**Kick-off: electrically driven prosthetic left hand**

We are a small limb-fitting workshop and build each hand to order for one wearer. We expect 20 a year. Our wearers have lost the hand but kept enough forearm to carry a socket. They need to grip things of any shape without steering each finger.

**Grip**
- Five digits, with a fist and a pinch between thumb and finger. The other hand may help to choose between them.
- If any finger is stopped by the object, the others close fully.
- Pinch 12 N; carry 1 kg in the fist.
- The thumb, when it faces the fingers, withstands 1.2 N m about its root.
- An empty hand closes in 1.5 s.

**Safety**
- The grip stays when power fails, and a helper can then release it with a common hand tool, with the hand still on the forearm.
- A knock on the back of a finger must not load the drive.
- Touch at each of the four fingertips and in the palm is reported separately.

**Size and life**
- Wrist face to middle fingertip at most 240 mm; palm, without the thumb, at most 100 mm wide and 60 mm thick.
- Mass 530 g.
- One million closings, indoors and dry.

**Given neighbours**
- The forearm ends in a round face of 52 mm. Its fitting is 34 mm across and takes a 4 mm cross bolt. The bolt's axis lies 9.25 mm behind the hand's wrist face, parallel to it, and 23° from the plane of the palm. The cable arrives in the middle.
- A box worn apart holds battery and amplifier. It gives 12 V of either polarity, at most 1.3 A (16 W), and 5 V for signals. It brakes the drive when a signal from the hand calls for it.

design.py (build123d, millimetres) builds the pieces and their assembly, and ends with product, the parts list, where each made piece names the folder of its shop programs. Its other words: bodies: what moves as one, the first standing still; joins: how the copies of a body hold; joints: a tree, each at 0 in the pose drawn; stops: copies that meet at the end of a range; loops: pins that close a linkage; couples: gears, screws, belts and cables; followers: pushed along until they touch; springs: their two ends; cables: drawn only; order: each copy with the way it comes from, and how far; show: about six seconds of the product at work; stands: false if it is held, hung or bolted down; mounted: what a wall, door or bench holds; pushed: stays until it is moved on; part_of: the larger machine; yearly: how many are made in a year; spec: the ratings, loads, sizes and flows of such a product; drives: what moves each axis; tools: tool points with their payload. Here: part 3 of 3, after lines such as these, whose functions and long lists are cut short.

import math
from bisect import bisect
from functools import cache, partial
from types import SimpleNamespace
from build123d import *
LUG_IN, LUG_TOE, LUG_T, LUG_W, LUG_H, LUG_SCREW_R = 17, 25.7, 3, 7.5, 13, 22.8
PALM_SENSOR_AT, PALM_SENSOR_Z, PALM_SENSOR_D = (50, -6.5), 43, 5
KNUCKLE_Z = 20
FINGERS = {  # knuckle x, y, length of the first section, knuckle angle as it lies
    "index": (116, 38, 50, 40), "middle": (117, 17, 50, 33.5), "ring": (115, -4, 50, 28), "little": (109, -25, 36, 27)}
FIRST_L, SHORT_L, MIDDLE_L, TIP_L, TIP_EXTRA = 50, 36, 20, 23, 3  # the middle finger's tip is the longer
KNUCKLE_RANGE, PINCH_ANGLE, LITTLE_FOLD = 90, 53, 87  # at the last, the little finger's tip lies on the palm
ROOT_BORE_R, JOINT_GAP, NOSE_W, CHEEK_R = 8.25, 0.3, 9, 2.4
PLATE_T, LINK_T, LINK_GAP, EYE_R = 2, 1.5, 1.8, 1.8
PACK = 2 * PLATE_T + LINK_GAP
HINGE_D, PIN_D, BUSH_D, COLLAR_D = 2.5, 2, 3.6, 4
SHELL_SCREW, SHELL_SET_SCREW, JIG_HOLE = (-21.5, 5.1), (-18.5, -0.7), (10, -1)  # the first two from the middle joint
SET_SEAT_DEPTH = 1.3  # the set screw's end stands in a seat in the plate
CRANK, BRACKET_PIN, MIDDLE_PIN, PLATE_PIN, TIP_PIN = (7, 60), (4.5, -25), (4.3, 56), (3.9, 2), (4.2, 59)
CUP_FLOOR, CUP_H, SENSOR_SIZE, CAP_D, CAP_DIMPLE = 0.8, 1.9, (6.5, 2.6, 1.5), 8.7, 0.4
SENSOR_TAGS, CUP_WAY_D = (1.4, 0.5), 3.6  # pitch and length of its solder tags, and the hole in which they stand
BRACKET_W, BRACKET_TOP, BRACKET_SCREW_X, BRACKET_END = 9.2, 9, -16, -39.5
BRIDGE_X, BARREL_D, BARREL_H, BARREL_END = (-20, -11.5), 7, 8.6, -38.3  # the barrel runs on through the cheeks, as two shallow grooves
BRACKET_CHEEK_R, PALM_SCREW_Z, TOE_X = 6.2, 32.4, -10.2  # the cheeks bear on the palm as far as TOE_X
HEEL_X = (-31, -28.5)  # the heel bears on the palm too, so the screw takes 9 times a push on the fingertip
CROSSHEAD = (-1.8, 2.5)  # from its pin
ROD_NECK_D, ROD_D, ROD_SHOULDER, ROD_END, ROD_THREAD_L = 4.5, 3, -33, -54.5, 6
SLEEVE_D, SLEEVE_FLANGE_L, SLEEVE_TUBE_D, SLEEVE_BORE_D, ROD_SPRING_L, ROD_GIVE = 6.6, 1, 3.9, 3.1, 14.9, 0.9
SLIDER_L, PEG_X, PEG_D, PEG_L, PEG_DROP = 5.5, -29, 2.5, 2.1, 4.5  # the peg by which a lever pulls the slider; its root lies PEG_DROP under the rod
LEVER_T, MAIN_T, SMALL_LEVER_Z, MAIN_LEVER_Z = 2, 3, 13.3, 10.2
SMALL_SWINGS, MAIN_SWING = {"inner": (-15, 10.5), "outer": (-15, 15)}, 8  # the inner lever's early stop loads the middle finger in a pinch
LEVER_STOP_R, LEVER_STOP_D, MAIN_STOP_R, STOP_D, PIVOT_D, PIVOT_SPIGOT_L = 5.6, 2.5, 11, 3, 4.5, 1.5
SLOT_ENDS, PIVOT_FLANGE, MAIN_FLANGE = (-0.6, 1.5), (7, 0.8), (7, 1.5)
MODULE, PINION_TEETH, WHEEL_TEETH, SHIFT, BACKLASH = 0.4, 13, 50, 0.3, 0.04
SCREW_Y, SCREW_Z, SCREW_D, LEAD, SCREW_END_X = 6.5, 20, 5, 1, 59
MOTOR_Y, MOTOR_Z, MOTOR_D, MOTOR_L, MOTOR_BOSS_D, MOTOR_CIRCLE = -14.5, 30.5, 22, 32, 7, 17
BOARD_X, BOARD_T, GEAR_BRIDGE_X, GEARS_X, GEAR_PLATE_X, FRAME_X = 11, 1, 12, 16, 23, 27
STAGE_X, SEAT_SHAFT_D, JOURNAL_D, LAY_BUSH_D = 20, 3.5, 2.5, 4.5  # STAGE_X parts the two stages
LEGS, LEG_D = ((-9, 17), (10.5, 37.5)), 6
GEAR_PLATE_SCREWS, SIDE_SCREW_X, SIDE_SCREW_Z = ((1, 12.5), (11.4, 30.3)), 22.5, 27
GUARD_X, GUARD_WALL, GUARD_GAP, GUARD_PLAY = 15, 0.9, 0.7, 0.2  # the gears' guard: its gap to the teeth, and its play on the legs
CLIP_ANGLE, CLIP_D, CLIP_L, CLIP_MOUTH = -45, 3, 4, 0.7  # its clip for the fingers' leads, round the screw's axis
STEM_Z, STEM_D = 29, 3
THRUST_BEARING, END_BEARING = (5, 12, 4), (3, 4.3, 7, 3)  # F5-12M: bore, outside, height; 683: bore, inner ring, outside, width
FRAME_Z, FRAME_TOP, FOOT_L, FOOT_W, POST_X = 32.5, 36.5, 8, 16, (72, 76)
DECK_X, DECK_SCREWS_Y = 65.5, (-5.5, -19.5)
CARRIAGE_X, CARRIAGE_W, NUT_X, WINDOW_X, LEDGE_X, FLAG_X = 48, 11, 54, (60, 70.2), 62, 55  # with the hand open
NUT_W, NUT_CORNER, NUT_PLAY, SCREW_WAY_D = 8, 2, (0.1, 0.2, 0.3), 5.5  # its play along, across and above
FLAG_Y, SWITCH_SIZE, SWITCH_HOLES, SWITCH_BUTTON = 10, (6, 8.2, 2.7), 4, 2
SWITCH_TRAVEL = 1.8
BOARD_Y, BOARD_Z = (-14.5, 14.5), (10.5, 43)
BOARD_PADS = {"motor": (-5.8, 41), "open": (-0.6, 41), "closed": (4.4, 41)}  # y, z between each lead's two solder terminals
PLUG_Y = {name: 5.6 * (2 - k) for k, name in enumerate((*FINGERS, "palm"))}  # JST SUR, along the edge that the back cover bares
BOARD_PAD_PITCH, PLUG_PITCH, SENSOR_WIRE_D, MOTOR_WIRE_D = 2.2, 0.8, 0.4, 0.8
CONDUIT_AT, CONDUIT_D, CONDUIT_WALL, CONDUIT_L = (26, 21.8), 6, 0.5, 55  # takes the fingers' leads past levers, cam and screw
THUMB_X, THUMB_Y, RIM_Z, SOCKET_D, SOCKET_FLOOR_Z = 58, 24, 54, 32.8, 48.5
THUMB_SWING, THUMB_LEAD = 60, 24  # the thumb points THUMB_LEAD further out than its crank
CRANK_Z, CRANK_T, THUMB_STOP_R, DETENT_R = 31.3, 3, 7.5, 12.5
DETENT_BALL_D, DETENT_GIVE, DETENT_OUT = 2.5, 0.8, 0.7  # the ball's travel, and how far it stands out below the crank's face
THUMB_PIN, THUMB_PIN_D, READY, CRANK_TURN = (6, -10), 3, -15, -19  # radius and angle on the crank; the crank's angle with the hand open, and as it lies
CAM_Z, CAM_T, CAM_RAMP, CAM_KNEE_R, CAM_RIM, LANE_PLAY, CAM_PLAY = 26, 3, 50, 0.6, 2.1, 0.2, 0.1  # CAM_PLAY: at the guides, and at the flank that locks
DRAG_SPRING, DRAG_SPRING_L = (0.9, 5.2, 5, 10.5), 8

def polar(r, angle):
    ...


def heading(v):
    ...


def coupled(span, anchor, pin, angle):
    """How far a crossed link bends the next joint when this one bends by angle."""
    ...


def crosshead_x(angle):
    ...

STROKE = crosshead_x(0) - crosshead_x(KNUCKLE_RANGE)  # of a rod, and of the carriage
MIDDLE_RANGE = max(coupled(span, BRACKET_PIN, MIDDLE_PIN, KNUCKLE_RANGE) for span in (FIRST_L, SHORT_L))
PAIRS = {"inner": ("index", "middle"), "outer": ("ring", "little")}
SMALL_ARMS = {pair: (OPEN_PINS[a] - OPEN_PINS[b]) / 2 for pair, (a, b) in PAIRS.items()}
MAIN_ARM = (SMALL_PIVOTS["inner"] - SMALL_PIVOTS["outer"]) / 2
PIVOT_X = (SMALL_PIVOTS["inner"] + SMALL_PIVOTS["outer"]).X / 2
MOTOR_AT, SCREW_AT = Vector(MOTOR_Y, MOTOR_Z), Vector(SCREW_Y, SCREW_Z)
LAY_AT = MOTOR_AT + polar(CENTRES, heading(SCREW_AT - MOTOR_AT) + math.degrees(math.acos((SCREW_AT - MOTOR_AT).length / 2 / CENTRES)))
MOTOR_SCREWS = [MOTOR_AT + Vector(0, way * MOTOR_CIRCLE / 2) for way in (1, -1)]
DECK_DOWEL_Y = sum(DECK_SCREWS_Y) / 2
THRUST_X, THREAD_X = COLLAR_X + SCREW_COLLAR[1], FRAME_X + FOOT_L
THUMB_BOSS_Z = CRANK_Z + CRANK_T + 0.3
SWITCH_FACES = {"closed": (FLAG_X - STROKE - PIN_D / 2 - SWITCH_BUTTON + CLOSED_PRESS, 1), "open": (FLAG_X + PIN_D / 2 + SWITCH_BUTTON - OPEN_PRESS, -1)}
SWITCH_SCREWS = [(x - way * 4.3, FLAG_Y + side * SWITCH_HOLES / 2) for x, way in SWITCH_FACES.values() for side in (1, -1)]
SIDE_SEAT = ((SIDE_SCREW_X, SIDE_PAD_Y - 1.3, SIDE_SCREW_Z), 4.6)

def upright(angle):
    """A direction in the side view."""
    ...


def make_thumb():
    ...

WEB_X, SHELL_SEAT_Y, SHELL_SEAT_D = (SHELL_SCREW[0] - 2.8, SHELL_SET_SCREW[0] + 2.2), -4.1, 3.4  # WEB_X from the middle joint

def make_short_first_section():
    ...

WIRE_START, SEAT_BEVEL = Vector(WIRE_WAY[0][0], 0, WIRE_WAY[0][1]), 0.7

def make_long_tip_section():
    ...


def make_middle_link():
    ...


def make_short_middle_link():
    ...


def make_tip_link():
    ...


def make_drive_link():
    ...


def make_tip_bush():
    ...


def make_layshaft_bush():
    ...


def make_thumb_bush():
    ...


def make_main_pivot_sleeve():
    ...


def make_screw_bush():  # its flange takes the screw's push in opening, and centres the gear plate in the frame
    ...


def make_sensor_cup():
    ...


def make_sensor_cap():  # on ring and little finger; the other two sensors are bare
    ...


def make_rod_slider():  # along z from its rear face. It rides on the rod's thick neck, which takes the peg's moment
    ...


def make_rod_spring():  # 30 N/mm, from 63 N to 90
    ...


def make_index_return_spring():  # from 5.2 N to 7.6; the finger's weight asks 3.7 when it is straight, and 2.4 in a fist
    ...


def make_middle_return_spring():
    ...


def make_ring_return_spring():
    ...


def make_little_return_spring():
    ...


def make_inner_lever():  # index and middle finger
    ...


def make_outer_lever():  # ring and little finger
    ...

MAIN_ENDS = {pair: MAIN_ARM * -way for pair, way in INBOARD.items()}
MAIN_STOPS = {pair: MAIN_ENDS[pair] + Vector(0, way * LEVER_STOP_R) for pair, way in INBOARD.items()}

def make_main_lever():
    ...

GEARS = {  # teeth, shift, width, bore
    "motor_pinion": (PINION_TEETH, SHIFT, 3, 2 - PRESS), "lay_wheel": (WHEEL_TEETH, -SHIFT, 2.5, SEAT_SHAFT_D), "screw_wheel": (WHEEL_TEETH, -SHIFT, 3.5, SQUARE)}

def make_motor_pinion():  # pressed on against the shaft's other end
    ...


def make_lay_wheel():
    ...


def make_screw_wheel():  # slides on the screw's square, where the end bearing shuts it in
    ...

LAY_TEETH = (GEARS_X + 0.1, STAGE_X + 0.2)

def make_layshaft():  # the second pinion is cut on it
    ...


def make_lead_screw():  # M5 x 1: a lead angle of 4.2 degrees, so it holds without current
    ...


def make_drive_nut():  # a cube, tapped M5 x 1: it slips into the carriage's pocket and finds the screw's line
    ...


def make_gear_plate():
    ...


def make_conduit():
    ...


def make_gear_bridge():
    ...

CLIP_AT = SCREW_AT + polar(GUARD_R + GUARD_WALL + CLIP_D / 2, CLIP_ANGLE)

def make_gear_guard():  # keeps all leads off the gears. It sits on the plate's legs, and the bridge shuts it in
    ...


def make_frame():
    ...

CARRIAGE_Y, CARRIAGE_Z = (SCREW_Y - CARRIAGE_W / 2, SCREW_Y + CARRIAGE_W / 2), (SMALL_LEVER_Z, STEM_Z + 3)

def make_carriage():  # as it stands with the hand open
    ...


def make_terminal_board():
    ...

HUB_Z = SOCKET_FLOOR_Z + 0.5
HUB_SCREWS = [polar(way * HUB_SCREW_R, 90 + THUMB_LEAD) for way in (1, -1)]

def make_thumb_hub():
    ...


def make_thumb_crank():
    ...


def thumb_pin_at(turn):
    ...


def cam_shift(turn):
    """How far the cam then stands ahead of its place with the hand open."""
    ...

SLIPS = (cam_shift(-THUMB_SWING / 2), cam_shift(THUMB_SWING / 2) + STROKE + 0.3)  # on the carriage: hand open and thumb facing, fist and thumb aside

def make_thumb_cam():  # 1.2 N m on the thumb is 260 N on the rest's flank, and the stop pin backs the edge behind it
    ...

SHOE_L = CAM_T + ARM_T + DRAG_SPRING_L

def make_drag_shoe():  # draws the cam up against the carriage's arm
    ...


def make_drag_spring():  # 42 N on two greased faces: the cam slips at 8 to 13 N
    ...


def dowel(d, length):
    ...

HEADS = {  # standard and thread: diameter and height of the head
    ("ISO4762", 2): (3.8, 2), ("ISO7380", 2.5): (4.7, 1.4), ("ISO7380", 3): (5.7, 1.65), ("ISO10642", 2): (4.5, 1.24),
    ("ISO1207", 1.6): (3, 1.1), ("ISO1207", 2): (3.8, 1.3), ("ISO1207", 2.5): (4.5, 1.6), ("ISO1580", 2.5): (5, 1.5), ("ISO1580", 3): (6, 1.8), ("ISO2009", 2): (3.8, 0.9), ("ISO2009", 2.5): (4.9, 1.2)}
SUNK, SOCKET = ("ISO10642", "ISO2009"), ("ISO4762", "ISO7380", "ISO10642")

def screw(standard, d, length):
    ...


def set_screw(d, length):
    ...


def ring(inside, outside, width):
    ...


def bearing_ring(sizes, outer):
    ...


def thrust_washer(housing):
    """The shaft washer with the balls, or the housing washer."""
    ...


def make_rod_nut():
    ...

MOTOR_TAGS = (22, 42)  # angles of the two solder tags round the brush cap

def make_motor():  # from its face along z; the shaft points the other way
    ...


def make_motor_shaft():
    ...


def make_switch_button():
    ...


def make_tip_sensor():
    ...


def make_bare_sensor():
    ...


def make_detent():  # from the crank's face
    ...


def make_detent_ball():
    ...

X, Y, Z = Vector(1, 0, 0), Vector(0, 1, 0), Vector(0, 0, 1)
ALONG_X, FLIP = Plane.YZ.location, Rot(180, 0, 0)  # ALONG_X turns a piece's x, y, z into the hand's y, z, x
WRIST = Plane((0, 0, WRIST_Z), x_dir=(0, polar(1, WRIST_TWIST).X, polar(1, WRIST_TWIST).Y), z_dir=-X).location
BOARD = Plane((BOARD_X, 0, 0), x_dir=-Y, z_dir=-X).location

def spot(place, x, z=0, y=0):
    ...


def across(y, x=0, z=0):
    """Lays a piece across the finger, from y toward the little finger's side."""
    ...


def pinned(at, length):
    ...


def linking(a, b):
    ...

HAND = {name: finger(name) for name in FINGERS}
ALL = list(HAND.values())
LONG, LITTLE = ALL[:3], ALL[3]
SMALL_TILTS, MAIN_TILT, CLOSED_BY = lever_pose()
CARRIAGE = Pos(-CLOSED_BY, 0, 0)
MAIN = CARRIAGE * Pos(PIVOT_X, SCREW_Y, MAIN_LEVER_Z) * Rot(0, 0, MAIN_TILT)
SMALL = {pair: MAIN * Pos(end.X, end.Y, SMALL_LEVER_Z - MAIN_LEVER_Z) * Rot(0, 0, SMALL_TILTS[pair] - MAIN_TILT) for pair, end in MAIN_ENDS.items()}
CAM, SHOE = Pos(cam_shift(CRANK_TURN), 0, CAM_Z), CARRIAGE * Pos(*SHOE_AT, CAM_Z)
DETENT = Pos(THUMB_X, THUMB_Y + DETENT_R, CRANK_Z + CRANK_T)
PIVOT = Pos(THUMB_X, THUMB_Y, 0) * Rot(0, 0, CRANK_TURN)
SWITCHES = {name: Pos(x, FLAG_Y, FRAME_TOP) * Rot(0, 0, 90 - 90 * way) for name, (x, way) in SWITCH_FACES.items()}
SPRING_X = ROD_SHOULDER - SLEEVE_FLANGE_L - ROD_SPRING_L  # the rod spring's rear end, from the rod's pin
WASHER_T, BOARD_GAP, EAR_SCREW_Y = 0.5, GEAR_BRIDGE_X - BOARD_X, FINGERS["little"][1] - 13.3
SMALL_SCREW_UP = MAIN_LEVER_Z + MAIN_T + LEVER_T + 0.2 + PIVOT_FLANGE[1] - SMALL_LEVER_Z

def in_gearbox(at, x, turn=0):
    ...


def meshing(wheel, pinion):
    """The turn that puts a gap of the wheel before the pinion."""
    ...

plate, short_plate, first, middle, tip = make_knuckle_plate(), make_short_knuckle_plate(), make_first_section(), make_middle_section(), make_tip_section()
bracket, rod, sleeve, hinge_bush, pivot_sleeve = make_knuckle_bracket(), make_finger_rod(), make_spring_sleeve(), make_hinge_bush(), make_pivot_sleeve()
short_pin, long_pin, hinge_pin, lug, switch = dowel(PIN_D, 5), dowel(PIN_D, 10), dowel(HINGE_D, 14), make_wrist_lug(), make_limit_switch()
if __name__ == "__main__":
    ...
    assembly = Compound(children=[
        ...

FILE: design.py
        *[WRIST * Pos(way * LUG_SCREW_R, 0, LUG_T) * screw("ISO1207", 2.5, 6) for way in (1, -1)],  # Lug screw

        *[f.bracket * bracket for f in ALL],  # Knuckle bracket
        *[Pos(spot(f.bracket, BRACKET_SCREW_X, PALM_SCREW_Z - KNUCKLE_Z - 0.05)) * Rot(0, 0, 50 * f.number) * screw("ISO2009", 2.5, 8) for f in ALL],  # Palm screw
        *[pinned(f.bracket.position, 10) * dowel(HINGE_D, 10) for f in ALL],  # Knuckle pin
        Pos(LITTLE.bracket.position.X, EAR_SCREW_Y, KNUCKLE_Z) * across(0) * set_screw(2.5, 8),  # Ear screw-1
        *[pinned(f.bracket_pin, 10) * long_pin for f in ALL],  # Bracket pin
        *[f.first * across(y) * plate for f in LONG for y in (PACK / 2, -LINK_GAP / 2)],  # Knuckle plate
        *[LITTLE.first * across(y) * short_plate for y in (PACK / 2, -LINK_GAP / 2)],  # Short knuckle plate
        *[f.first * across(PACK / 2 + 0.05, x) * hinge_bush for f in ALL for x in (0, f.length)],  # Hinge bush
        *[pinned(f.crank_pin, 5) * short_pin for f in ALL],  # Crank pin
        *[pinned(f.plate_pin, 5) * short_pin for f in ALL],  # Plate pin
        *[f.first * first for f in LONG],  # First section
        LITTLE.first * make_short_first_section(),  # Short first section-1
        *[f.first * across(SHELL_SEAT_Y, f.length + SHELL_SCREW[0], SHELL_SCREW[1]) * screw("ISO1207", 1.6, 3) for f in ALL],  # Section screw
        *[f.first * across(SET_SEAT_DEPTH + 0.25 - PACK / 2 - 6, f.length + SHELL_SET_SCREW[0], SHELL_SET_SCREW[1]) * set_screw(2, 6) for f in ALL],  # Section set screw
        *[linking(f.bracket_pin, f.middle_pin) * make_middle_link() for f in LONG],  # Middle link
        linking(LITTLE.bracket_pin, LITTLE.middle_pin) * make_short_middle_link(),  # Short middle link-1
        *[f.middle * middle for f in ALL],  # Middle section
        *[pinned(place.position, 14) * hinge_pin for f in ALL for place in (f.middle, f.tip)],  # Hinge pin
        *[pinned(f.middle_pin, 10) * long_pin for f in ALL],  # Middle pin
        *[linking(f.plate_pin, f.tip_pin) * make_tip_link() for f in ALL],  # Tip link
        *[f.tip * tip for f in ALL if f.name != "middle"],  # Tip section
        HAND["middle"].tip * make_long_tip_section(),  # Long tip section-1
        *[pinned(f.tip.position, NOSE_W + 0.1) * make_tip_bush() for f in ALL],  # Tip bush
        *[pinned(f.tip_pin, 5) * short_pin for f in ALL],  # Tip pin
        *[f.tip * Pos(f.tip_screw) * across(-6 - SENSOR_WIRE_D * 1.1) * Rot(0, 0, 50 * f.number) * set_screw(2.5, 6) for f in ALL],  # Tip screw
        *[f.seat * make_sensor_cup() for f in ALL],  # Sensor cup
        *[f.seat * Pos(0, 0, CUP_FLOOR) * make_bare_sensor() for f in ALL[:2]],  # Bare sensor
        *[f.seat * Pos(0, 0, CUP_FLOOR) * make_tip_sensor() for f in ALL[2:]],  # Tip sensor
        *[f.seat * Pos(0, 0, CUP_FLOOR + SENSOR_SIZE[2]) * make_sensor_cap() for f in ALL[2:]],  # Sensor cap

        *[linking(f.rod.position, f.crank_pin) * make_drive_link() for f in ALL],  # Drive link
        *[f.rod * ALONG_X * rod for f in ALL],  # Finger rod
        *[pinned(f.rod.position, 5) * short_pin for f in ALL],  # Rod pin
        HAND["index"].bracket * ALONG_X * Pos(0, 0, BARREL_END) * make_index_return_spring(),  # Index return spring-1
        HAND["middle"].bracket * ALONG_X * Pos(0, 0, BARREL_END) * make_middle_return_spring(),  # Middle return spring-1
        HAND["ring"].bracket * ALONG_X * Pos(0, 0, BARREL_END) * make_ring_return_spring(),  # Ring return spring-1
        HAND["little"].bracket * ALONG_X * Pos(0, 0, BARREL_END) * make_little_return_spring(),  # Little return spring-1
        *[f.rod * ALONG_X * Pos(0, 0, ROD_SHOULDER) * make_rod_slider() for f in ALL],  # Rod slider
        *[f.rod * ALONG_X * Pos(0, 0, SPRING_X + ROD_GIVE) * sleeve for f in ALL],  # Spring sleeve
        *[f.rod * ALONG_X * Pos(0, 0, SPRING_X) * make_rod_spring() for f in ALL],  # Rod spring
        *[f.rod * ALONG_X * Pos(0, 0, SPRING_X) * FLIP * ring(3.2, 6, WASHER_T) for f in ALL],  # Rod washer
        *[f.rod * ALONG_X * Pos(0, 0, SPRING_X - WASHER_T) * FLIP * make_rod_nut() for f in ALL],  # Rod nut

        MAIN * make_main_lever(),  # Main lever-1
        SMALL["inner"] * make_inner_lever(),  # Inner lever-1
        SMALL["outer"] * make_outer_lever(),  # Outer lever-1
        *[MAIN * Pos(p) * dowel(LEVER_STOP_D, 5) for p in MAIN_STOPS.values()],  # Lever stop
        *[MAIN * Pos(p.X, p.Y, MAIN_T) * pivot_sleeve for p in MAIN_ENDS.values()],  # Pivot sleeve
        CARRIAGE * Pos(PIVOT_X, SCREW_Y, SMALL_LEVER_Z + PIVOT_SPIGOT_L) * FLIP * make_main_pivot_sleeve(),  # Main pivot sleeve-1
        *[place * Pos(0, 0, SMALL_SCREW_UP) * screw("ISO7380", 3, 6) for place in SMALL.values()],  # Lever screw
        CARRIAGE * Pos(PIVOT_X, SCREW_Y, SMALL_LEVER_Z - MAIN_T - 0.2 - MAIN_FLANGE[1]) * FLIP * screw("ISO7380", 3, 10),  # Main lever screw-1
        CARRIAGE * make_carriage(),  # Carriage-1
        CARRIAGE * Pos(NUT_X, SCREW_Y, SCREW_Z) * make_drive_nut(),  # Drive nut-1
        CARRIAGE * Pos(PIVOT_X + MAIN_STOP_R, SCREW_Y, MAIN_LEVER_Z) * dowel(STOP_D, 8),  # Carriage stop-1
        CARRIAGE * Pos(FLAG_X, FLAG_Y, CARRIAGE_Z[1] - 4.3) * dowel(PIN_D, 12),  # Flag pin-1
        CAM * make_thumb_cam(),  # Thumb cam-1
        SHOE * make_drag_shoe(),  # Drag shoe-1
        SHOE * Pos(0, 0, SHOE_L - DRAG_SPRING_L) * make_drag_spring(),  # Drag spring-1
        SHOE * Pos(0, 0, SHOE_L) * ring(2.2, 5, 0.3),  # Drag washer-1
        SHOE * Pos(0, 0, SHOE_L + 0.3) * screw("ISO1207", 2, 4),  # Drag screw-1

        Location() * make_frame(),  # Frame-1
        *[Pos(DECK_X, y, FRAME_TOP + 2) * screw("ISO1580", 2.5, 6) for y in DECK_SCREWS_Y],  # Frame screw
        Pos(DECK_X, DECK_DOWEL_Y, FRAME_Z + 0.3) * dowel(PIN_D, 6),  # Frame dowel-1
        Pos(SIDE_SEAT[0]) * across(0) * screw("ISO1207", 2, 5),  # Side screw-1
        in_gearbox((SCREW_Y, STEM_Z), POST_X[1] - 52) * dowel(STEM_D, 52),  # Guide stem-1
        *[place * switch for place in SWITCHES.values()],  # Limit switch
        *[place * make_switch_button() for place in SWITCHES.values()],  # Switch button
        *[Pos(x, y, FRAME_TOP + SWITCH_SIZE[2]) * screw("ISO1207", 1.6, 6) for x, y in SWITCH_SCREWS],  # Switch screw
        in_gearbox(SCREW_AT, 0, meshing(SCREW_AT, LAY_AT)) * make_lead_screw(),  # Lead screw-1
        in_gearbox(SCREW_AT, THRUST_X) * thrust_washer(housing=False),  # Thrust bearing shaft washer-1
        in_gearbox(SCREW_AT, THRUST_X + 0.7 * THRUST_BEARING[2]) * thrust_washer(housing=True),  # Thrust bearing housing washer-1
        in_gearbox(SCREW_AT, GEAR_PLATE_X) * make_screw_bush(),  # Screw bush-1
        in_gearbox(SCREW_AT, GEARS_X - END_BEARING[3]) * bearing_ring(END_BEARING, outer=False),  # End bearing inner ring-1
        in_gearbox(SCREW_AT, GEARS_X - END_BEARING[3]) * bearing_ring(END_BEARING, outer=True),  # End bearing outer ring-1
        ALONG_X * make_gear_plate(),  # Gear plate-1
        in_gearbox(CONDUIT_AT, GEAR_PLATE_X) * make_conduit(),  # Conduit-1
        *[in_gearbox(p, GEAR_PLATE_X + 0.05) * FLIP * screw("ISO10642", 2, 10) for p in GEAR_PLATE_SCREWS],  # Gear plate screw
        in_gearbox(MOTOR_AT, FRAME_X) * make_motor(),  # Motor-1
        in_gearbox(MOTOR_AT, FRAME_X) * make_motor_shaft(),  # Motor shaft-1
        *[in_gearbox(p, GEAR_PLATE_X + 0.05) * FLIP * screw("ISO10642", 2, 6) for p in MOTOR_SCREWS],  # Motor screw
        in_gearbox(MOTOR_AT, STAGE_X - 0.2, heading(LAY_AT - MOTOR_AT)) * make_motor_pinion(),  # Motor pinion-1
        in_gearbox(LAY_AT, LAY_TEETH[1], meshing(LAY_AT, MOTOR_AT)) * make_lay_wheel(),  # Lay wheel-1
        in_gearbox(LAY_AT, 0, heading(SCREW_AT - LAY_AT)) * make_layshaft(),  # Layshaft-1
        in_gearbox(SCREW_AT, STAGE_X - 0.2 - GEARS["screw_wheel"][2], meshing(SCREW_AT, LAY_AT)) * make_screw_wheel(),  # Screw wheel-1
        *[place * make_layshaft_bush() for place in (in_gearbox(LAY_AT, FRAME_X) * FLIP, in_gearbox(LAY_AT, GEAR_BRIDGE_X))],  # Layshaft bush
        ALONG_X * make_gear_guard(),  # Gear guard-1
        ALONG_X * make_gear_bridge(),  # Gear bridge-1
        *[in_gearbox(p, BOARD_X) * ring(2.2, 4, BOARD_GAP) for p in LEGS],  # Board spacer
        BOARD * make_terminal_board(),  # Terminal board-1
        *[in_gearbox(p, BOARD_X - BOARD_T) * FLIP * screw("ISO4762", 2, 12) for p in LEGS],  # Bridge screw

        PIVOT * Pos(0, 0, RIM_Z) * Rot(0, 0, THUMB_LEAD) * make_thumb(),  # Thumb-1
        PIVOT * make_thumb_hub(),  # Thumb hub-1
        *[PIVOT * Pos(p.X, p.Y, HUB_Z + 0.1) * FLIP * screw("ISO2009", 2, 5) for p in HUB_SCREWS],  # Hub screw
        PIVOT * Pos(0, 0, THUMB_BOSS_Z - 0.2) * make_thumb_bush(),  # Thumb bush-1
        PIVOT * Pos(0, 0, CRANK_Z) * make_thumb_crank(),  # Thumb crank-1
        PIVOT * Pos(0, 0, CRANK_Z) * FLIP * ring(2.7, 6, WASHER_T),  # Crank washer-1
        PIVOT * Pos(0, 0, CRANK_Z - WASHER_T) * FLIP * screw("ISO7380", 2.5, 5),  # Crank screw-1
        Pos(THUMB_X, THUMB_Y + THUMB_STOP_R, CAM_Z + 0.2) * dowel(STOP_D, 18),  # Thumb stop-1
        DETENT * make_detent(),  # Detent-1
        DETENT * make_detent_ball(),  # Detent ball-1
        Pos(thumb_pin_at(CRANK_TURN) + Z * (CAM_Z + 0.2)) * dowel(THUMB_PIN_D, 8),  # Thumb pin-1
    ])


# ---- The product: pieces

PAINT, PITCHES = "#b8862a paint", {1.6: 0.35, 2: 0.4, 2.5: 0.45, 3: 0.5, 4: 0.7}
MADE = {  # material and finish: pieces
    ("aluminium A356-T6", PAINT): ("Palm shell", "Thumb"),
    ("aluminium 6061-T6", PAINT): ("First section", "Short first section", "Middle section", "Tip section", "Long tip section", "Sensor cap"),
    ("aluminium 6061-T6", "aluminium"): ("Wrist plate", "Frame", "Gear plate", "Gear bridge", "Carriage", "Conduit"),
    ("aluminium 7075-T6", "aluminium"): ("Wrist lug", "Knuckle bracket", "Knuckle plate", "Short knuckle plate", "Thumb hub"),
    ("alloy steel 42CrMo4", "blackened steel"): (  # bar and flat stock, bought toughened to 30 HRC
        "Middle link", "Short middle link", "Tip link", "Drive link", "Finger rod", "Rod slider", "Spring sleeve", "Main lever", "Inner lever", "Outer lever", "Thumb crank", "Thumb cam"),
    ("stainless steel 303", "stainless steel"): ("Lead screw", "Layshaft", "Motor pinion"),
    ("phosphor bronze", "bronze"): ("Hinge bush", "Tip bush", "Layshaft bush", "Screw bush", "Thumb bush", "Drive nut", "Drag shoe"),
    ("brass C360", "brass"): ("Lay wheel", "Screw wheel", "Pivot sleeve", "Main pivot sleeve"),
    ("spring steel", "steel"): ("Rod spring", "Drag spring", *[f"{name.title()} return spring" for name in FINGERS]),
    ("phenolic laminate", "#7a2c12 plastic"): ("Sensor cup",), ("FR4", "green plastic"): ("Terminal board",), ("PA12", "white plastic"): ("Gear guard",), ("PA12", PAINT): ("Back cover",)}
DOWELS = {
    "2x5": ("Lug dowel", "Wrist dowel", "Crank pin", "Plate pin", "Tip pin", "Rod pin"), "2x6": ("Frame dowel",), "2x10": ("Bracket pin", "Middle pin"),
    "2x12": ("Flag pin",), "2.5x5": ("Lever stop",), "2.5x10": ("Knuckle pin",), "2.5x14": ("Hinge pin",), "3x8": ("Thumb pin", "Carriage stop"), "3x18": ("Thumb stop",)}
STANDARD = {  # every screw and the detent go in with medium threadlocker; pins, gears, screw, cam and detent are greased
    "ISO7089 M2": ("Drag washer",), "ISO7089 M2.5": ("Crank washer",), "ISO10511 M3": ("Rod nut",), "ISO7380 M2.5x5": ("Crank screw",), "ISO7380 M3x6": ("Lever screw",),
    "ISO7380 M3x10": ("Main lever screw",), "ISO10642 M2x6": ("Motor screw",), "ISO10642 M2x10": ("Gear plate screw",), "ISO4762 M2x12": ("Bridge screw",),
    "BEARING 683": ("End bearing inner ring", "End bearing outer ring")}
MOTOR_NAME = "brushed DC motor 22 x 32, shaft open at both ends, 12 V 7100 rpm, 16 mN m per A, 10 mN m continuous"
SWITCH_NAME = "detector switch 8.2 x 6 x 2.7, normally closed, opens at 0.5 of its 1.8 mm, 30 V 0.1 A"
DETENT_NAME = "spring ball plunger M4 x 9, 8.5 to 14 N"
THRUST_NAME = "thrust ball bearing F5-12M, 5 x 12 x 4, grooved washers, 1.2 kN static"


def thread(male, d, start, end, pitch=None, at=(0, 0)):
    return {"male": male, "d": d, "pitch": pitch or PITCHES[d], "from": [*at, start], "to": [*at, end]}


def slotted(standard, d, length, finish="steel"):
    head = {"ISO1207": "cheese", "ISO1580": "pan", "ISO2009": "countersunk"}[standard]
    return {"bought": f"slotted {head} head screw {standard} M{d}x{length}, 8.8", "material": "steel", "finish": finish,
            "threads": [thread(True, d, -HEADS[standard, d][1] if standard in SUNK else 0, -length)]}


def headless(d, length, finish):
    return {"bought": f"slotted set screw ISO4766 M{d}x{length}", "material": "steel", "finish": finish, "threads": [thread(True, d, 0, -length)]}


PIECES = {
    **{name: {"folder": name.lower().replace(" ", "_"), "material": material, "finish": finish} for (material, finish), names in MADE.items() for name in names},
    **{name: {"bought": f"hardened dowel pin ISO 8734 {size}", "material": "steel", "finish": "steel"} for size, names in DOWELS.items() for name in names},
    **{name: {"bought": size} for size, names in STANDARD.items() for name in names},
    "Cover screw": slotted("ISO1207", 2.5, 8), "Wrist screw": slotted("ISO1580", 3, 8, "blackened steel"), "Lug screw": slotted("ISO1207", 2.5, 6),
    "Palm screw": slotted("ISO2009", 2.5, 8, "#9a6a28 paint"), "Section screw": slotted("ISO1207", 1.6, 3, "blackened steel"), "Frame screw": slotted("ISO1580", 2.5, 6, "blackened steel"),
    "Side screw": slotted("ISO1207", 2, 5, "blackened steel"), "Switch screw": slotted("ISO1207", 1.6, 6), "Hub screw": slotted("ISO2009", 2, 5), "Drag screw": slotted("ISO1207", 2, 4),
    "Section set screw": headless(2, 6, "blackened steel"), "Tip screw": headless(2.5, 6, PAINT), "Ear screw": headless(2.5, 8, PAINT),
    "Rod washer": {"bought": "small washer ISO 7092 M3, 3.2 x 6 x 0.5", "material": "steel", "finish": "steel"},
    **{f"Thrust bearing {part} washer": {"bought": THRUST_NAME, "material": "steel", "finish": "steel", "grams": grams} for part, grams in (("shaft", 1.2), ("housing", 0.8))},
    "Guide stem": {"bought": "hardened and ground steel shaft 3 x 52", "material": "steel", "finish": "steel"},
    "Board spacer": {"bought": "brass spacer 2.2 x 4 x 1", "material": "brass C360", "finish": "brass"},
    "Motor": {"bought": MOTOR_NAME, "material": "steel", "finish": "blackened steel", "grams": 62, "threads": [thread(False, 2, 0, 3, at=(0, way * MOTOR_CIRCLE / 2)) for way in (1, -1)]},
    "Motor shaft": {"bought": MOTOR_NAME, "material": "steel", "finish": "steel"},
    "Limit switch": {"bought": SWITCH_NAME, "material": "PBT-GF30", "finish": "black plastic", "grams": 0.3},
    "Switch button": {"bought": SWITCH_NAME, "material": "acetal (POM)", "finish": "red plastic", "grams": 0.02},
    "Tip sensor": {"bought": "pressure-sensitive resistor 6.5 x 2.6, 100 kOhm to 2 kOhm at 20 N", "material": "bakelite", "finish": "#241008 plastic", "grams": 0.05},
    "Bare sensor": {"bought": "pressure-sensitive resistor 6.5 x 2.6 with a button 3 high, 100 kOhm to 2 kOhm at 20 N", "material": "bakelite", "finish": "#241008 plastic", "grams": 0.07},
    "Palm sensor": {"bought": "pressure-sensitive resistor, 5 mm button, 100 kOhm to 2 kOhm at 20 N", "material": "bakelite", "finish": "#241008 plastic", "grams": 0.05},
    "Detent": {"bought": DETENT_NAME, "material": "steel", "finish": "blackened steel", "grams": 0.54, "threads": [thread(True, 4, 0.5, 9.1)]},
    "Detent ball": {"bought": DETENT_NAME, "material": "steel", "finish": "steel", "grams": 0.06}}
PIECES["Lead screw"]["threads"] = [thread(True, SCREW_D, THREAD_X, SCREW_END_X, LEAD)]
PIECES["Drive nut"]["threads"] = [{"male": False, "d": SCREW_D, "pitch": LEAD, "from": [-NUT_W / 2, 0, 0], "to": [NUT_W / 2, 0, 0]}]


# ---- Bodies, joints and order of assembly, finger by finger

def copies(piece, *numbers):
    return [f"{piece}-{n}" for n in numbers]


def finger_copies(f):
    """The names of one finger's copies."""
    k, short = f.number, f is LITTLE
    c = SimpleNamespace(**{piece.lower().replace(" ", "_"): f"{piece}-{k}" for piece in PIECES})
    c.plates = copies("Short knuckle plate", 1, 2) if short else copies("Knuckle plate", 2 * k - 1, 2 * k)
    c.bushes, c.hinge_pins = copies("Hinge bush", 2 * k - 1, 2 * k), copies("Hinge pin", 2 * k - 1, 2 * k)
    c.return_spring, c.caps = f"{f.name.title()} return spring-1", copies("Sensor cap", k - 2) if k > 2 else []
    c.tip_sensor = f"Tip sensor-{k - 2}" if c.caps else c.bare_sensor
    c.tip_section = "Long tip section-1" if f.name == "middle" else f"Tip section-{max(k - 1, 1)}"
    if short:
        c.first_section, c.middle_link = "Short first section-1", "Short middle link-1"
    return c


def hinge(name, on, moves, at, axis, span=None, **more):
    return {"name": name, "type": "hinge", "on": on, "moves": moves, "at": at, "axis": axis, **({"range": span} if span else {}), **more}


def slide(name, on, moves, at, axis, span, **more):
    return {**hinge(name, on, moves, at, axis, span, **more), "type": "slide"}


def put(names, way=None, travel=20, **more):
    return {"put": [names] if isinstance(names, str) else list(names), **({"from": way, "travel": travel} if way else {}), **more}


def group(name, *steps):
    return {"group": name, "steps": list(steps)}


ASIDE, FACING = (way * THUMB_SWING / 2 - CRANK_TURN for way in (1, -1))
OPEN, SHUT = -CLOSED_BY, STROKE - CLOSED_BY
LEVEL = {"main lever": -MAIN_TILT, **{f"{pair} lever": MAIN_TILT - tilt for pair, tilt in SMALL_TILTS.items()}}
SLACK = {f"{name} {give}": 0 for name in FINGERS for give in ("spring", "fold")}  # no finger is held back or pushed in


def thumb_at(turn, grip):
    """The crank at that turn, and how far the cam has then slipped on the carriage."""
    return {"thumb": turn - CRANK_TURN, "cam slip": cam_shift(turn) - cam_shift(CRANK_TURN) + grip}


def aside(grip, but=None):
    """The hand closed so far, with level levers and the thumb aside; one joint may be left free."""
    return {name: at for name, at in {**SLACK, **LEVEL, "grip": grip, **thumb_at(THUMB_SWING / 2, grip)}.items() if name != but}


BODIES, JOINS, STOPS, LOOPS, SPRINGS, FINGER_GROUPS = {"palm": []}, [], [], [], [], []
JOINTS = [slide("grip", "palm", "carriage", (CARRIAGE_X - CLOSED_BY, SCREW_Y, STEM_Z), -X, [OPEN, SHUT], after={**LEVEL, **SLACK, "thumb": ASIDE})]  # the whole travel is a fist's
for f in ALL:
    n, c, (knuckle, bend, end) = f.name, finger_copies(f), f.angles
    BODIES.update({
        f"{n} first": [c.first_section, *c.plates, *c.bushes, c.crank_pin, c.plate_pin, c.section_screw, c.section_set_screw],
        f"{n} middle": [c.middle_section, *c.hinge_pins, c.middle_pin], f"{n} tip": [c.tip_section, c.tip_bush, c.tip_pin, c.tip_screw, c.sensor_cup, c.tip_sensor, *c.caps],
        f"{n} middle link": [c.middle_link], f"{n} tip link": [c.tip_link], f"{n} drive link": [c.drive_link],
        f"{n} rod": [c.finger_rod, c.rod_pin, c.rod_washer, c.rod_nut], f"{n} sleeve": [c.spring_sleeve], f"{n} slider": [c.rod_slider]})
    JOINS += [[a, b, "press"] for a, b in (
        *[(pin, plate) for pin in (*c.bushes, c.crank_pin, c.plate_pin) for plate in c.plates],
        (c.knuckle_pin, c.knuckle_bracket), (c.bracket_pin, c.knuckle_bracket), *[(pin, c.middle_section) for pin in (*c.hinge_pins, c.middle_pin)],
        (c.tip_bush, c.tip_section), (c.tip_pin, c.tip_section), (c.rod_pin, c.finger_rod))]
    JOINS += [[a, b, "glue"] for a, b in ((c.sensor_cup, c.tip_section), (c.tip_sensor, c.sensor_cup), *[(cap, c.tip_sensor) for cap in c.caps])]
    most, fold = coupled(f.length, BRACKET_PIN, MIDDLE_PIN, KNUCKLE_RANGE), crosshead_x(0) - crosshead_x(LITTLE_FOLD if f is LITTLE else KNUCKLE_RANGE)
    alone = aside(OPEN, but=f"{n} fold")  # one finger is folded in by hand
    JOINTS += [
        hinge(f"{n} knuckle", "palm", f"{n} first", f.first.position, -Y, [-knuckle, KNUCKLE_RANGE - knuckle], after=alone),
        hinge(f"{n} middle joint", f"{n} first", f"{n} middle", f.middle.position, -Y, [-bend, most - bend], after=alone),
        hinge(f"{n} end joint", f"{n} middle", f"{n} tip", f.tip.position, -Y, [-end, coupled(MIDDLE_L, PLATE_PIN, TIP_PIN, most) - end], after=alone),
        hinge(f"{n} middle link", "palm", f"{n} middle link", f.bracket_pin, -Y),
        hinge(f"{n} tip link", f"{n} first", f"{n} tip link", f.plate_pin, -Y),
        slide(f"{n} rod", "palm", f"{n} rod", f.rod.position, -X, [crosshead_x(knuckle) - crosshead_x(a) for a in (0, KNUCKLE_RANGE)], after=alone),
        hinge(f"{n} drive link", f"{n} rod", f"{n} drive link", f.rod.position, -Y),
        slide(f"{n} spring", f"{n} rod", f"{n} sleeve", spot(f.rod, PEG_X), -X, [0, ROD_GIVE], after=aside(0, but=f"{n} spring")),
        slide(f"{n} fold", f"{n} sleeve", f"{n} slider", spot(f.rod, PEG_X), X, [0, fold], holds_by="load", after=alone)]
    STOPS += [*[{"joint": f"{n} knuckle", "at": a - knuckle, "between": [c.plates[0], c.bracket_pin]} for a in (0, KNUCKLE_RANGE)],
              {"joint": f"{n} spring", "at": 0, "between": [c.spring_sleeve, c.finger_rod]}, {"joint": f"{n} spring", "at": ROD_GIVE, "between": [c.spring_sleeve, c.rod_washer]},
              {"joint": f"{n} fold", "at": 0, "between": [c.rod_slider, c.spring_sleeve]},
              {"joint": f"{n} fold", "at": fold, "between": [c.tip_section, "Palm shell-1"] if f is LITTLE else [c.plates[0], c.bracket_pin]}]
    pair = next(pair for pair, names in PAIRS.items() if n in names)
    LOOPS += [{"between": [f"{n} middle link", f"{n} middle"], "at": f.middle_pin, "axis": Y}, {"between": [f"{n} tip link", f"{n} tip"], "at": f.tip_pin, "axis": Y},
              {"between": [f"{n} drive link", f"{n} first"], "at": f.crank_pin, "axis": Y},
              {"between": [f"{pair} lever", f"{n} slider"], "type": "slot", "at": f.peg + Z * (SMALL_LEVER_Z + 1), "axis": Z, "along": polar(1, 90 + SMALL_TILTS[pair])}]
    SPRINGS += [{"copy": c.return_spring, "from": ["palm", spot(f.bracket, BARREL_END)], "to": [f"{n} rod", spot(f.rod, CROSSHEAD[0])]},
                {"copy": c.rod_spring, "from": [f"{n} rod", spot(f.rod, SPRING_X)], "to": [f"{n} sleeve", spot(f.rod, SPRING_X + ROD_SPRING_L)]}]
    link_way = (f.tip_pin - f.plate_pin).normalized()
    seat_way = spot(f.seat, 0, 1) - f.seat.position
    FINGER_GROUPS += [
        group(f"{n} tip", put(c.tip_section), put(c.tip_bush, -Y), put(c.sensor_cup, seat_way)),
        group(f"{n} finger", put(c.plates[0]), put([*c.bushes, c.crank_pin], -Y), put([c.drive_link, c.middle_link], -Y), put(c.plates[1], -Y),
              put(c.finger_rod, -X), put(c.rod_pin, -Y), put(c.return_spring, -X, 50), put(c.knuckle_bracket, -X, 75),
              put([c.bracket_pin, c.knuckle_pin], -Y), put(c.first_section, upright(knuckle), 70), put([c.section_set_screw, c.section_screw], -Y),
              put(c.tip_link, link_way), put(c.plate_pin, -Y), put(c.middle_section, link_way, 40), put([c.hinge_pins[0], c.middle_pin], -Y),
              put(f"@{n} tip", upright(knuckle + bend)), put([c.hinge_pins[1], c.tip_pin], -Y),
              put(c.tip_sensor, seat_way), *[put(cap, seat_way) for cap in c.caps], put(c.tip_screw, -Y),  # once the lead is through the tip, and soldered on
              put(c.rod_slider, -X, 35), put(c.spring_sleeve, -X, 35), put(c.rod_spring, -X, 30), put(c.rod_washer, -X), put(c.rod_nut, -X))]

# ---- Drive, levers and thumb

STAGE = WHEEL_TEETH / PINION_TEETH
PINCH = OPEN + crosshead_x(0) - crosshead_x(PINCH_ANGLE)
UNSLIPPED = thumb_at(READY, OPEN)["cam slip"]
SWUNG_IN = OPEN - SLIPS[0]  # here the thumb is at the foot of the cam's ramp


def leading(grip, turn=-THUMB_SWING / 2):
    """The hand closed so far, with level levers, while the cam goes with the carriage and leads the thumb."""
    return {**SLACK, **LEVEL, "grip": grip, "thumb": turn - CRANK_TURN, "cam slip": UNSLIPPED}


def pinching(main):
    """The middle finger stays on the thumb, its spring at its stop, while the levers tilt and the others run on."""
    inner = SMALL_SWINGS["inner"][1] - 0.2
    lag = MAIN_ARM.Y * math.sin(math.radians(main)) + SMALL_ARMS["inner"].Y * math.tan(math.radians(inner - main))
    return {**leading(PINCH + ROD_GIVE + lag), "middle spring": ROD_GIVE, "main lever": LEVEL["main lever"] - main, "inner lever": LEVEL["inner lever"] + inner, "outer lever": LEVEL["outer lever"] + main}


BODIES.update({
    "carriage": ["Carriage-1", "Drive nut-1", "Carriage stop-1", "Flag pin-1", "Main pivot sleeve-1", "Main lever screw-1"],
    "cam": ["Thumb cam-1"], "drag shoe": ["Drag shoe-1", "Drag washer-1", "Drag screw-1"], "detent ball": ["Detent ball-1"],
    "main lever": ["Main lever-1", *copies("Lever stop", 1, 2), *copies("Pivot sleeve", 1, 2), *copies("Lever screw", 1, 2)],
    "inner lever": ["Inner lever-1"], "outer lever": ["Outer lever-1"],
    "screw": ["Lead screw-1", "Screw wheel-1", "Thrust bearing shaft washer-1", "End bearing inner ring-1"],
    "layshaft": ["Layshaft-1", "Lay wheel-1"], "rotor": ["Motor shaft-1", "Motor pinion-1"],
    "thumb": ["Thumb-1", "Thumb hub-1", *copies("Hub screw", 1, 2), "Thumb crank-1", "Thumb pin-1", "Crank washer-1", "Crank screw-1"],
    **{f"{name} button": [f"Switch button-{k}"] for k, name in enumerate(SWITCHES, 1)}})
JOINS += [[f"{a}-{i}", f"{b}-{k}", "press"] for a, i, b, k in (
    *[(a, i, b, 1) for a, b in (("Lug dowel", "Wrist plate"), ("Wrist dowel", "Palm shell"), ("Lever stop", "Main lever")) for i in (1, 2)],
    ("Layshaft bush", 1, "Gear plate", 1), ("Layshaft bush", 2, "Gear bridge", 1),
    *[(a, 1, b, 1) for a, b in (
        ("Carriage stop", "Carriage"), ("Flag pin", "Carriage"), ("Frame dowel", "Frame"), ("Guide stem", "Frame"), ("Thumb bush", "Palm shell"),
        ("Thumb stop", "Palm shell"), ("Thumb pin", "Thumb crank"), ("Motor pinion", "Motor shaft"), ("Lay wheel", "Layshaft"), ("Screw bush", "Gear plate"),
        ("Thrust bearing shaft washer", "Lead screw"), ("End bearing inner ring", "Lead screw"))])]
SPRINGS += [{"copy": "Drag spring-1", "from": ["carriage", spot(SHOE, 0, SHOE_L - DRAG_SPRING_L)], "to": ["drag shoe", spot(SHOE, 0, SHOE_L)]}]
JOINS += [["Palm sensor-1", "Palm shell-1", "glue"], ["Conduit-1", "Gear plate-1", "glue"]]
JOINTS += [
    hinge("main lever", "carriage", "main lever", MAIN.position, Z, [way * MAIN_SWING - MAIN_TILT for way in (-1, 1)], holds_by="load", after=aside((OPEN + SHUT) / 2, but="main lever")),
    *[hinge(f"{pair} lever", "main lever", f"{pair} lever", place.position, Z, [swing + LEVEL[f"{pair} lever"] for swing in SMALL_SWINGS[pair]], holds_by="load",
            after=aside((OPEN + SHUT) / 2, but=f"{pair} lever")) for pair, place in SMALL.items()],
    slide("cam slip", "carriage", "cam", SHOE.position, X, [UNSLIPPED + end for end in SLIPS], holds_by=["Drag shoe-1", "Thumb cam-1"]),
    hinge("thumb", "palm", "thumb", (THUMB_X, THUMB_Y, HUB_Z), Z, [FACING, ASIDE], holds_by=["Detent ball-1", "Thumb crank-1"], after={**SLACK, **LEVEL, "grip": OPEN}),
    slide("drag shoe", "carriage", "drag shoe", SHOE.position, Z, [-0.5, 0]),
    slide("detent", "palm", "detent ball", DETENT.position, Z, [0, DETENT_GIVE]),
    *[hinge(name, "palm", name, (STAGE_X, at.X, at.Y), X) for name, at in (("screw", SCREW_AT), ("layshaft", LAY_AT), ("rotor", MOTOR_AT))],
    *[slide(f"{name} switch", "palm", f"{name} button", spot(SWITCHES[name], 0, SWITCH_SIZE[2] / 2), X * -way, [0, SWITCH_TRAVEL]) for name, (_, way) in SWITCH_FACES.items()]]
STOPS += [{"joint": joint["name"], "at": at, "between": list(between)} for name, between in (
    ("main lever", ("Main lever-1", "Carriage stop-1")), ("inner lever", ("Inner lever-1", "Lever stop-1")), ("outer lever", ("Outer lever-1", "Lever stop-2")),
    ("cam slip", ("Thumb cam-1", "Drag shoe-1")), ("thumb", ("Thumb crank-1", "Thumb stop-1"))) for joint in JOINTS if joint["name"] == name for at in joint["range"]]

ORDER = [
    *FINGER_GROUPS,
    group("thumb", put("Thumb-1"), put("Thumb hub-1", -Z), put(copies("Hub screw", 1, 2), -Z)),
    group("crank", put("Thumb crank-1"), put("Thumb pin-1", -Z)),
    group("carriage", put("Carriage-1"), put(["Carriage stop-1", "Thumb cam-1", "Drive nut-1"], -Z), put("Drag shoe-1", -Z), put("Drag spring-1", Z), put("Drag washer-1", Z), put("Drag screw-1", Z)),
    group("screw", put("Lead screw-1"), put(["Thrust bearing shaft washer-1", "Thrust bearing housing washer-1"], X, 40)),
    group("motor", put(["Motor-1", "Motor shaft-1"]), put("Motor pinion-1", -X)),
    group("gear plate", put("Gear plate-1"), put(["Layshaft bush-1", "Screw bush-1", "Conduit-1"], X), put("@motor", X), put(copies("Motor screw", 1, 2), -X)),
    group("layshaft", put("Layshaft-1"), put("Lay wheel-1", X)),
    group("gear bridge", put("Gear bridge-1"), put("Layshaft bush-2", X)),
    group("drive", put("Frame-1"), put("Frame dowel-1", Z), put("@carriage", -Z, 40), put("Guide stem-1", X, 60), put("Flag pin-1", Z),
          *[put([f"Limit switch-{k}", f"Switch button-{k}"], Z) for k in (1, 2)], put(copies("Switch screw", 1, 2, 3, 4), Z),
          put("@screw", -X, 40), put("@gear plate", -X, 65), put(copies("Gear plate screw", 1, 2), -X), put("@layshaft", -X), put("Screw wheel-1", -X),
          put(["End bearing inner ring-1", "End bearing outer ring-1"], -X), put("Gear guard-1", -X), put("@gear bridge", -X), put(copies("Board spacer", 1, 2), -X), put("Terminal board-1", -X), put(copies("Bridge screw", 1, 2), -X)),
    group("levers", put("Main lever-1"), put(copies("Lever stop", 1, 2), Z), put(["Inner lever-1", "Outer lever-1"], Z), put(copies("Pivot sleeve", 1, 2), Z), put(copies("Lever screw", 1, 2), Z)),
    group("wrist", put("Wrist plate-1"), put(copies("Lug dowel", 1, 2), -X), put(copies("Wrist lug", 1, 2), -X), put(copies("Lug screw", 1, 2), -X)),
    put("Palm shell-1"), put(["Thumb bush-1", "Palm sensor-1"], Z, 30), put(["Detent-1", "Detent ball-1"], Z, 30), put("Thumb stop-1", -Z, 40), put("@thumb", Z, 35),
    put("@crank", -Z, 40), put("Crank washer-1", -Z, 40), put("Crank screw-1", -Z, 40),
    put("@drive", -Z, 55), put(copies("Frame screw", 1, 2), Z), put("Side screw-1", -Y),
    *[step for f in ALL for step in (put(f"@{f.name} finger", path=[-Z * 22, X * 90]), put(f"Palm screw-{f.number}", Z))], put("Ear screw-1", -Y),
    put("@levers", -Z, 30), put("Main pivot sleeve-1", -Z), put("Main lever screw-1", -Z),
    put("Back cover-1", -Z, 30), put(copies("Cover screw", 1, 2, 3, 4), -Z), put(copies("Wrist dowel", 1, 2), -X), put("@wrist", -X), put(copies("Wrist screw", 1, 2), -X)]


# ---- Wiring. The battery, 2 A fuse, main switch, amplifier and reversing bridge are worn apart, and plug into J1 through the wrist opening.
# Motor rail: 12 V of either polarity from the bridge, 1.3 A at most, on two pins each way. The bridge shorts the rail to brake the motor, which then runs on 0.15 mm.
#   It does so when a sensor or a limit switch calls for it, and when the current has stayed over 0.9 A for a second: so ends a grip on what touches no sensor.
#   On the board a PTC fuse, which holds 0.5 A and trips at 1 A, guards the winding should that fail.
# Sensor rail: 5 V from the amplifier, 3 mA; each of the five sensors has a plug of its own, J2 to J6, and a 10k divider that leads to a pin of J1.
#   Each limit switch feeds 5 V to a pin of J1, and so lets the bridge drive its way; an open switch or a broken lead stops the motor.
# A finger's lead is made up with its plug and a heat-set coil, and is bonded behind that coil to the back of the knuckle plates before the first section goes over it.
#   Its bare end is led through middle section, tip and cup as they go on, and soldered to the sensor, which is then bonded in. The plug goes through the conduit.

def wire(d, colour, *way):
    """A stranded wire through points (body, place)."""
    points = [Vector(p) for _, p in way]
    ahead = [(b - a).normalized() for a, b in zip(points, points[1:])]
    ways = [ahead[0], *[(a + b).normalized() for a, b in zip(ahead, ahead[1:])], ahead[-1]]
    return {"d": d, "finish": f"{colour} plastic", "through": [[body, p, w] for (body, _), p, w in zip(way, points, ways)]}

def soldered(name, side, colour, *way):
    """A wire of the drive, over the gears' guard to its terminal."""
    y, z = BOARD_PADS[name]
    y += side * BOARD_PAD_PITCH / 2
    return wire(MOTOR_WIRE_D, colour, *[("palm", p) for p in (*way, (FRAME_X + 1, y, 42.6), (GUARD_X, y, 42.4), (BOARD_X + 1, y, z), (BOARD_X, y, z))])


def plugged(name, side, *way):
    """Through points in the palm, and round the board's edge into a plug."""
    x, y, z = BOARD_X - BOARD_T - 0.9, PLUG_Y[name] + side * PLUG_PITCH / 2, BOARD_Z[0]
    return [("palm", p) for p in (*way, (x + 2.5, y, z - 3), (x + 0.7, y, z - 2.3), (x, y, z - 0.5), (x, y, z + 0.3))]


COIL_X, COIL_Z, COIL_R, COIL_TURNS, COIL_L, COIL_GIVE = -25, -5, 1.4, 5, 4.5, 11  # its fixed end from the middle joint; its length with the finger straight, and what a fist adds
BESIDE, NOTCH_AT = BRACKET_W / 2 + 1.2, ((HEEL_X[1] + BRIDGE_X[0] - 2.5) / 2, 0, BARREL_H / 2 + 1.5)


def to_conduit(f):
    """Beside the bracket, and across through the notches of those that lie between it and the conduit."""
    root, way = f.bracket.position, 1 if f.bracket.position.Y < CONDUIT_AT[0] else -1
    lane, crossed = (f.number - 2.5) * SENSOR_WIRE_D * 2, [g for g in reversed(ALL) if root.Y < g.bracket.position.Y < CONDUIT_AT[0]]
    points = [root + (x, way * BESIDE, z) for x, z in ((-7, -2.5), (-15, -1), (NOTCH_AT[0] + 3, 1.5))]
    points += [g.bracket.position + NOTCH_AT + (1 - lane, y, 0) for g in crossed for y in (-BESIDE, BESIDE - 1)]
    mouth, y, z = GEAR_PLATE_X + CONDUIT_L, CONDUIT_AT[0] - lane, CONDUIT_AT[1]
    return [*points, Vector(mouth + 8, y - 2 * way, z + 0.5), *[Vector(x, y, z) for x in (mouth, mouth - 3, GEAR_PLATE_X + 3, GEAR_PLATE_X)],
            Vector(21, y - 1.5, z - 3), Vector(21, CLIP_AT.X + 2 - lane, CLIP_AT.Y + 2), *[Vector(x, CLIP_AT.X - 0.7 * lane, CLIP_AT.Y) for x in (GUARD_X + CLIP_L, GUARD_X)],
            Vector(13.4, CLIP_AT.X - 2.5, CLIP_AT.Y - 1.5), Vector(13.4, PLUG_Y[f.name] + 1.5, 7.8)]


def finger_wire(f, side, colour):
    """From the sensor's tag and the set screw in the tip along the back of the finger. In the first section a small coil, which lies in the plates' way, draws out as the finger
    bends, and takes the slack back. The lead passes the knuckle close to its axis, and lies still from there on."""
    n, y, run = f.name, side * SENSOR_WIRE_D * 0.6, f.floor.origin - WIRE_START
    tag = f.floor.from_local_coords((side * SENSOR_TAGS[0] / 2, 0, CUP_FLOOR - SENSOR_TAGS[1]))
    way, steps, drawn = 1 if f.bracket.position.Y < CONDUIT_AT[0] else -1, 6 * COIL_TURNS, COIL_L + COIL_GIVE * f.angles[1] / MIDDLE_RANGE
    turns = [(f.length + COIL_X + drawn * (1 - k / steps) + y, polar(COIL_R, 60 * k + 90)) for k in range(steps + 1)]
    return wire(SENSOR_WIRE_D, colour, *[(f"{n} tip", spot(f.tip, p.X, p.Z, y)) for p in (tag, WIRE_START + run * 0.92, WIRE_START + run * 0.7, WIRE_START, Vector(-0.5, 0, -3.3))],
                *[(f"{n} middle", spot(f.middle, x, z, y)) for x, z in ((MIDDLE_L - 6, -4.8), (6, -5.2))],
                *[(f"{n} first", spot(f.first, f.length + x, z, y)) for x, z in ((0, -6.2), (-8, COIL_Z))],
                *[(f"{n} first", spot(f.first, x, COIL_Z + p.Y, p.X)) for x, p in turns],
                (f"{n} first", spot(f.first, f.length + COIL_X - 1.2 + y, COIL_Z + COIL_R, way * PACK / 2)),
                *[(f"{n} first", spot(f.first, x, z + y, way * out)) for x, out, z in ((8, 4.4, -4.4), (4, BESIDE, -2.8), (-1.5, BESIDE, -2))],
                *plugged(n, side, *[p + Z * y for p in to_conduit(f)]))


CABLES = []
for side, colour, tag in zip((1, -1), ("red", "black"), MOTOR_TAGS):
    out, tail = MOTOR_AT + polar(MOTOR_D / 2 + 1.2, tag), FRAME_X + MOTOR_L - 3
    (sx, sy), (closed, _), (opened, _) = PALM_SENSOR_AT, *SWITCH_FACES.values()
    apart, tag_y, tag_z, reach = side * SENSOR_WIRE_D * 0.6, FLAG_Y + side, FRAME_TOP + SWITCH_SIZE[2] / 2, SWITCH_SIZE[0] + 1.5
    CABLES += [
        *[finger_wire(f, side, colour) for f in ALL],
        wire(SENSOR_WIRE_D, colour, *plugged("palm", side, *[(x, y + apart, z) for x, y, z in (
            (sx, sy, PALM_SENSOR_Z), (sx, sy, PALM_SENSOR_Z - 0.9), (sx - 0.8, sy, 40.6), (sx - 2.8, sy - 0.4, 39.9), (40, sy - 1.5, 41.2), (28, -11, 42.8), (20, -13, 42.4), (14.5, -15, 40), (13.5, -15, 35), (13.5, -15, 14), (13.4, -12.5, 8.4))])),
        soldered("motor", side, colour, (tail, out.X, out.Y), (tail - 4, out.X, out.Y), (38, out.X, 39.5 - side)),
        soldered("closed", side, colour, (closed - reach, tag_y, tag_z), (closed - reach - 0.8, tag_y - 0.1, tag_z + 0.3), (FRAME_X + 3.2, tag_y - 2, 41)),
        soldered("open", side, colour, (opened + reach, tag_y, tag_z), (opened + reach + 1, tag_y, tag_z), (opened + reach + 4.5 + side, 6.5, tag_z + 0.5),
                 (opened + reach + 1, 2.5 - side / 2, tag_z + 1), (42, 1 - side / 2, 40 + side / 2))]


def plain(value):
    """Vectors as lists, for the product's file."""
    if isinstance(value, dict):
        return {key: plain(v) for key, v in value.items()}
    return [plain(v) for v in value] if isinstance(value, (list, tuple, Vector)) else round(value, 5) if isinstance(value, float) else value


product = plain({
    "name": "Prosthetic robotic hand", "yearly": 20, "part_of": "prosthetic forearm", "stands": False, "mounted": copies("Wrist lug", 1, 2),
    "pieces": PIECES, "bodies": BODIES, "joins": JOINS, "joints": JOINTS, "stops": STOPS, "loops": LOOPS, "springs": SPRINGS, "order": ORDER,
    "couples": [{"follows": "screw", "drive": "grip", "ratio": 360 / LEAD, "between": ["Lead screw-1", "Drive nut-1"]},
                {"follows": "layshaft", "drive": "screw", "ratio": -STAGE, "between": ["Layshaft-1", "Screw wheel-1"]},
                {"follows": "rotor", "drive": "layshaft", "ratio": -STAGE, "between": ["Motor pinion-1", "Lay wheel-1"]}],
    "followers": [{"joint": "thumb", "between": ["Thumb pin-1", "Thumb cam-1"], "pushed": True}, {"joint": "cam slip", "between": ["Thumb cam-1", "Thumb pin-1"], "pushed": True},
                  {"joint": "detent", "between": ["Detent ball-1", "Thumb crank-1"], "toward": -1}, {"joint": "drag shoe", "between": ["Drag shoe-1", "Thumb cam-1"], "toward": 1},
                  *[{"joint": f"{name} switch", "between": [f"Switch button-{k}", "Flag pin-1"], "toward": -1} for k, name in enumerate(SWITCHES, 1)]],
    "drives": [{"joint": "grip", "by": ["Motor-1", "Motor shaft-1"], "rated": 200, "peak": 420, "speed": 8}],  # at 10 mN m, at 1.3 A, and running free
    "tools": [{"on": "First section-2", "at": spot(HAND["middle"].first, FIRST_L / 2, 25), "payload_kg": 1}],  # the middle of what the fist holds
    "cables": CABLES,
    "show": [{"move": leading(OPEN, READY), "seconds": 0.8},
             {"move": leading(SWUNG_IN), "seconds": 0.5},
             {"move": leading(PINCH), "seconds": 0.9},
             {"move": pinching(1.5), "seconds": 0.5},
             {"move": leading(PINCH), "seconds": 0.4},
             {"move": leading(SWUNG_IN), "seconds": 0.9},
             {"move": leading(OPEN, READY), "seconds": 0.5},
             *[{"move": {**aside(OPEN), **thumb_at(turn, OPEN)}, "seconds": 0.15, "steady": True}
               for turn in (0, 10, 20, THUMB_SWING / 2)],
             {"move": {**aside(PINCH), "main lever": LEVEL["main lever"] - 4}, "seconds": 0.8},
             {"move": aside(SHUT - 0.3), "seconds": 0.6},
             {"move": aside(OPEN), "seconds": 1.3}],
    "spec": {"grams": 530, "volts": 12, "watts": 16,
             "work": [{"drive": "grip", "by": "motor", "out": "middle knuckle", "travel": KNUCKLE_RANGE, "newtons": 550, "rated": 420}],
             "loads": [{"joint": "thumb", "newton_metres": 1.2}]}})
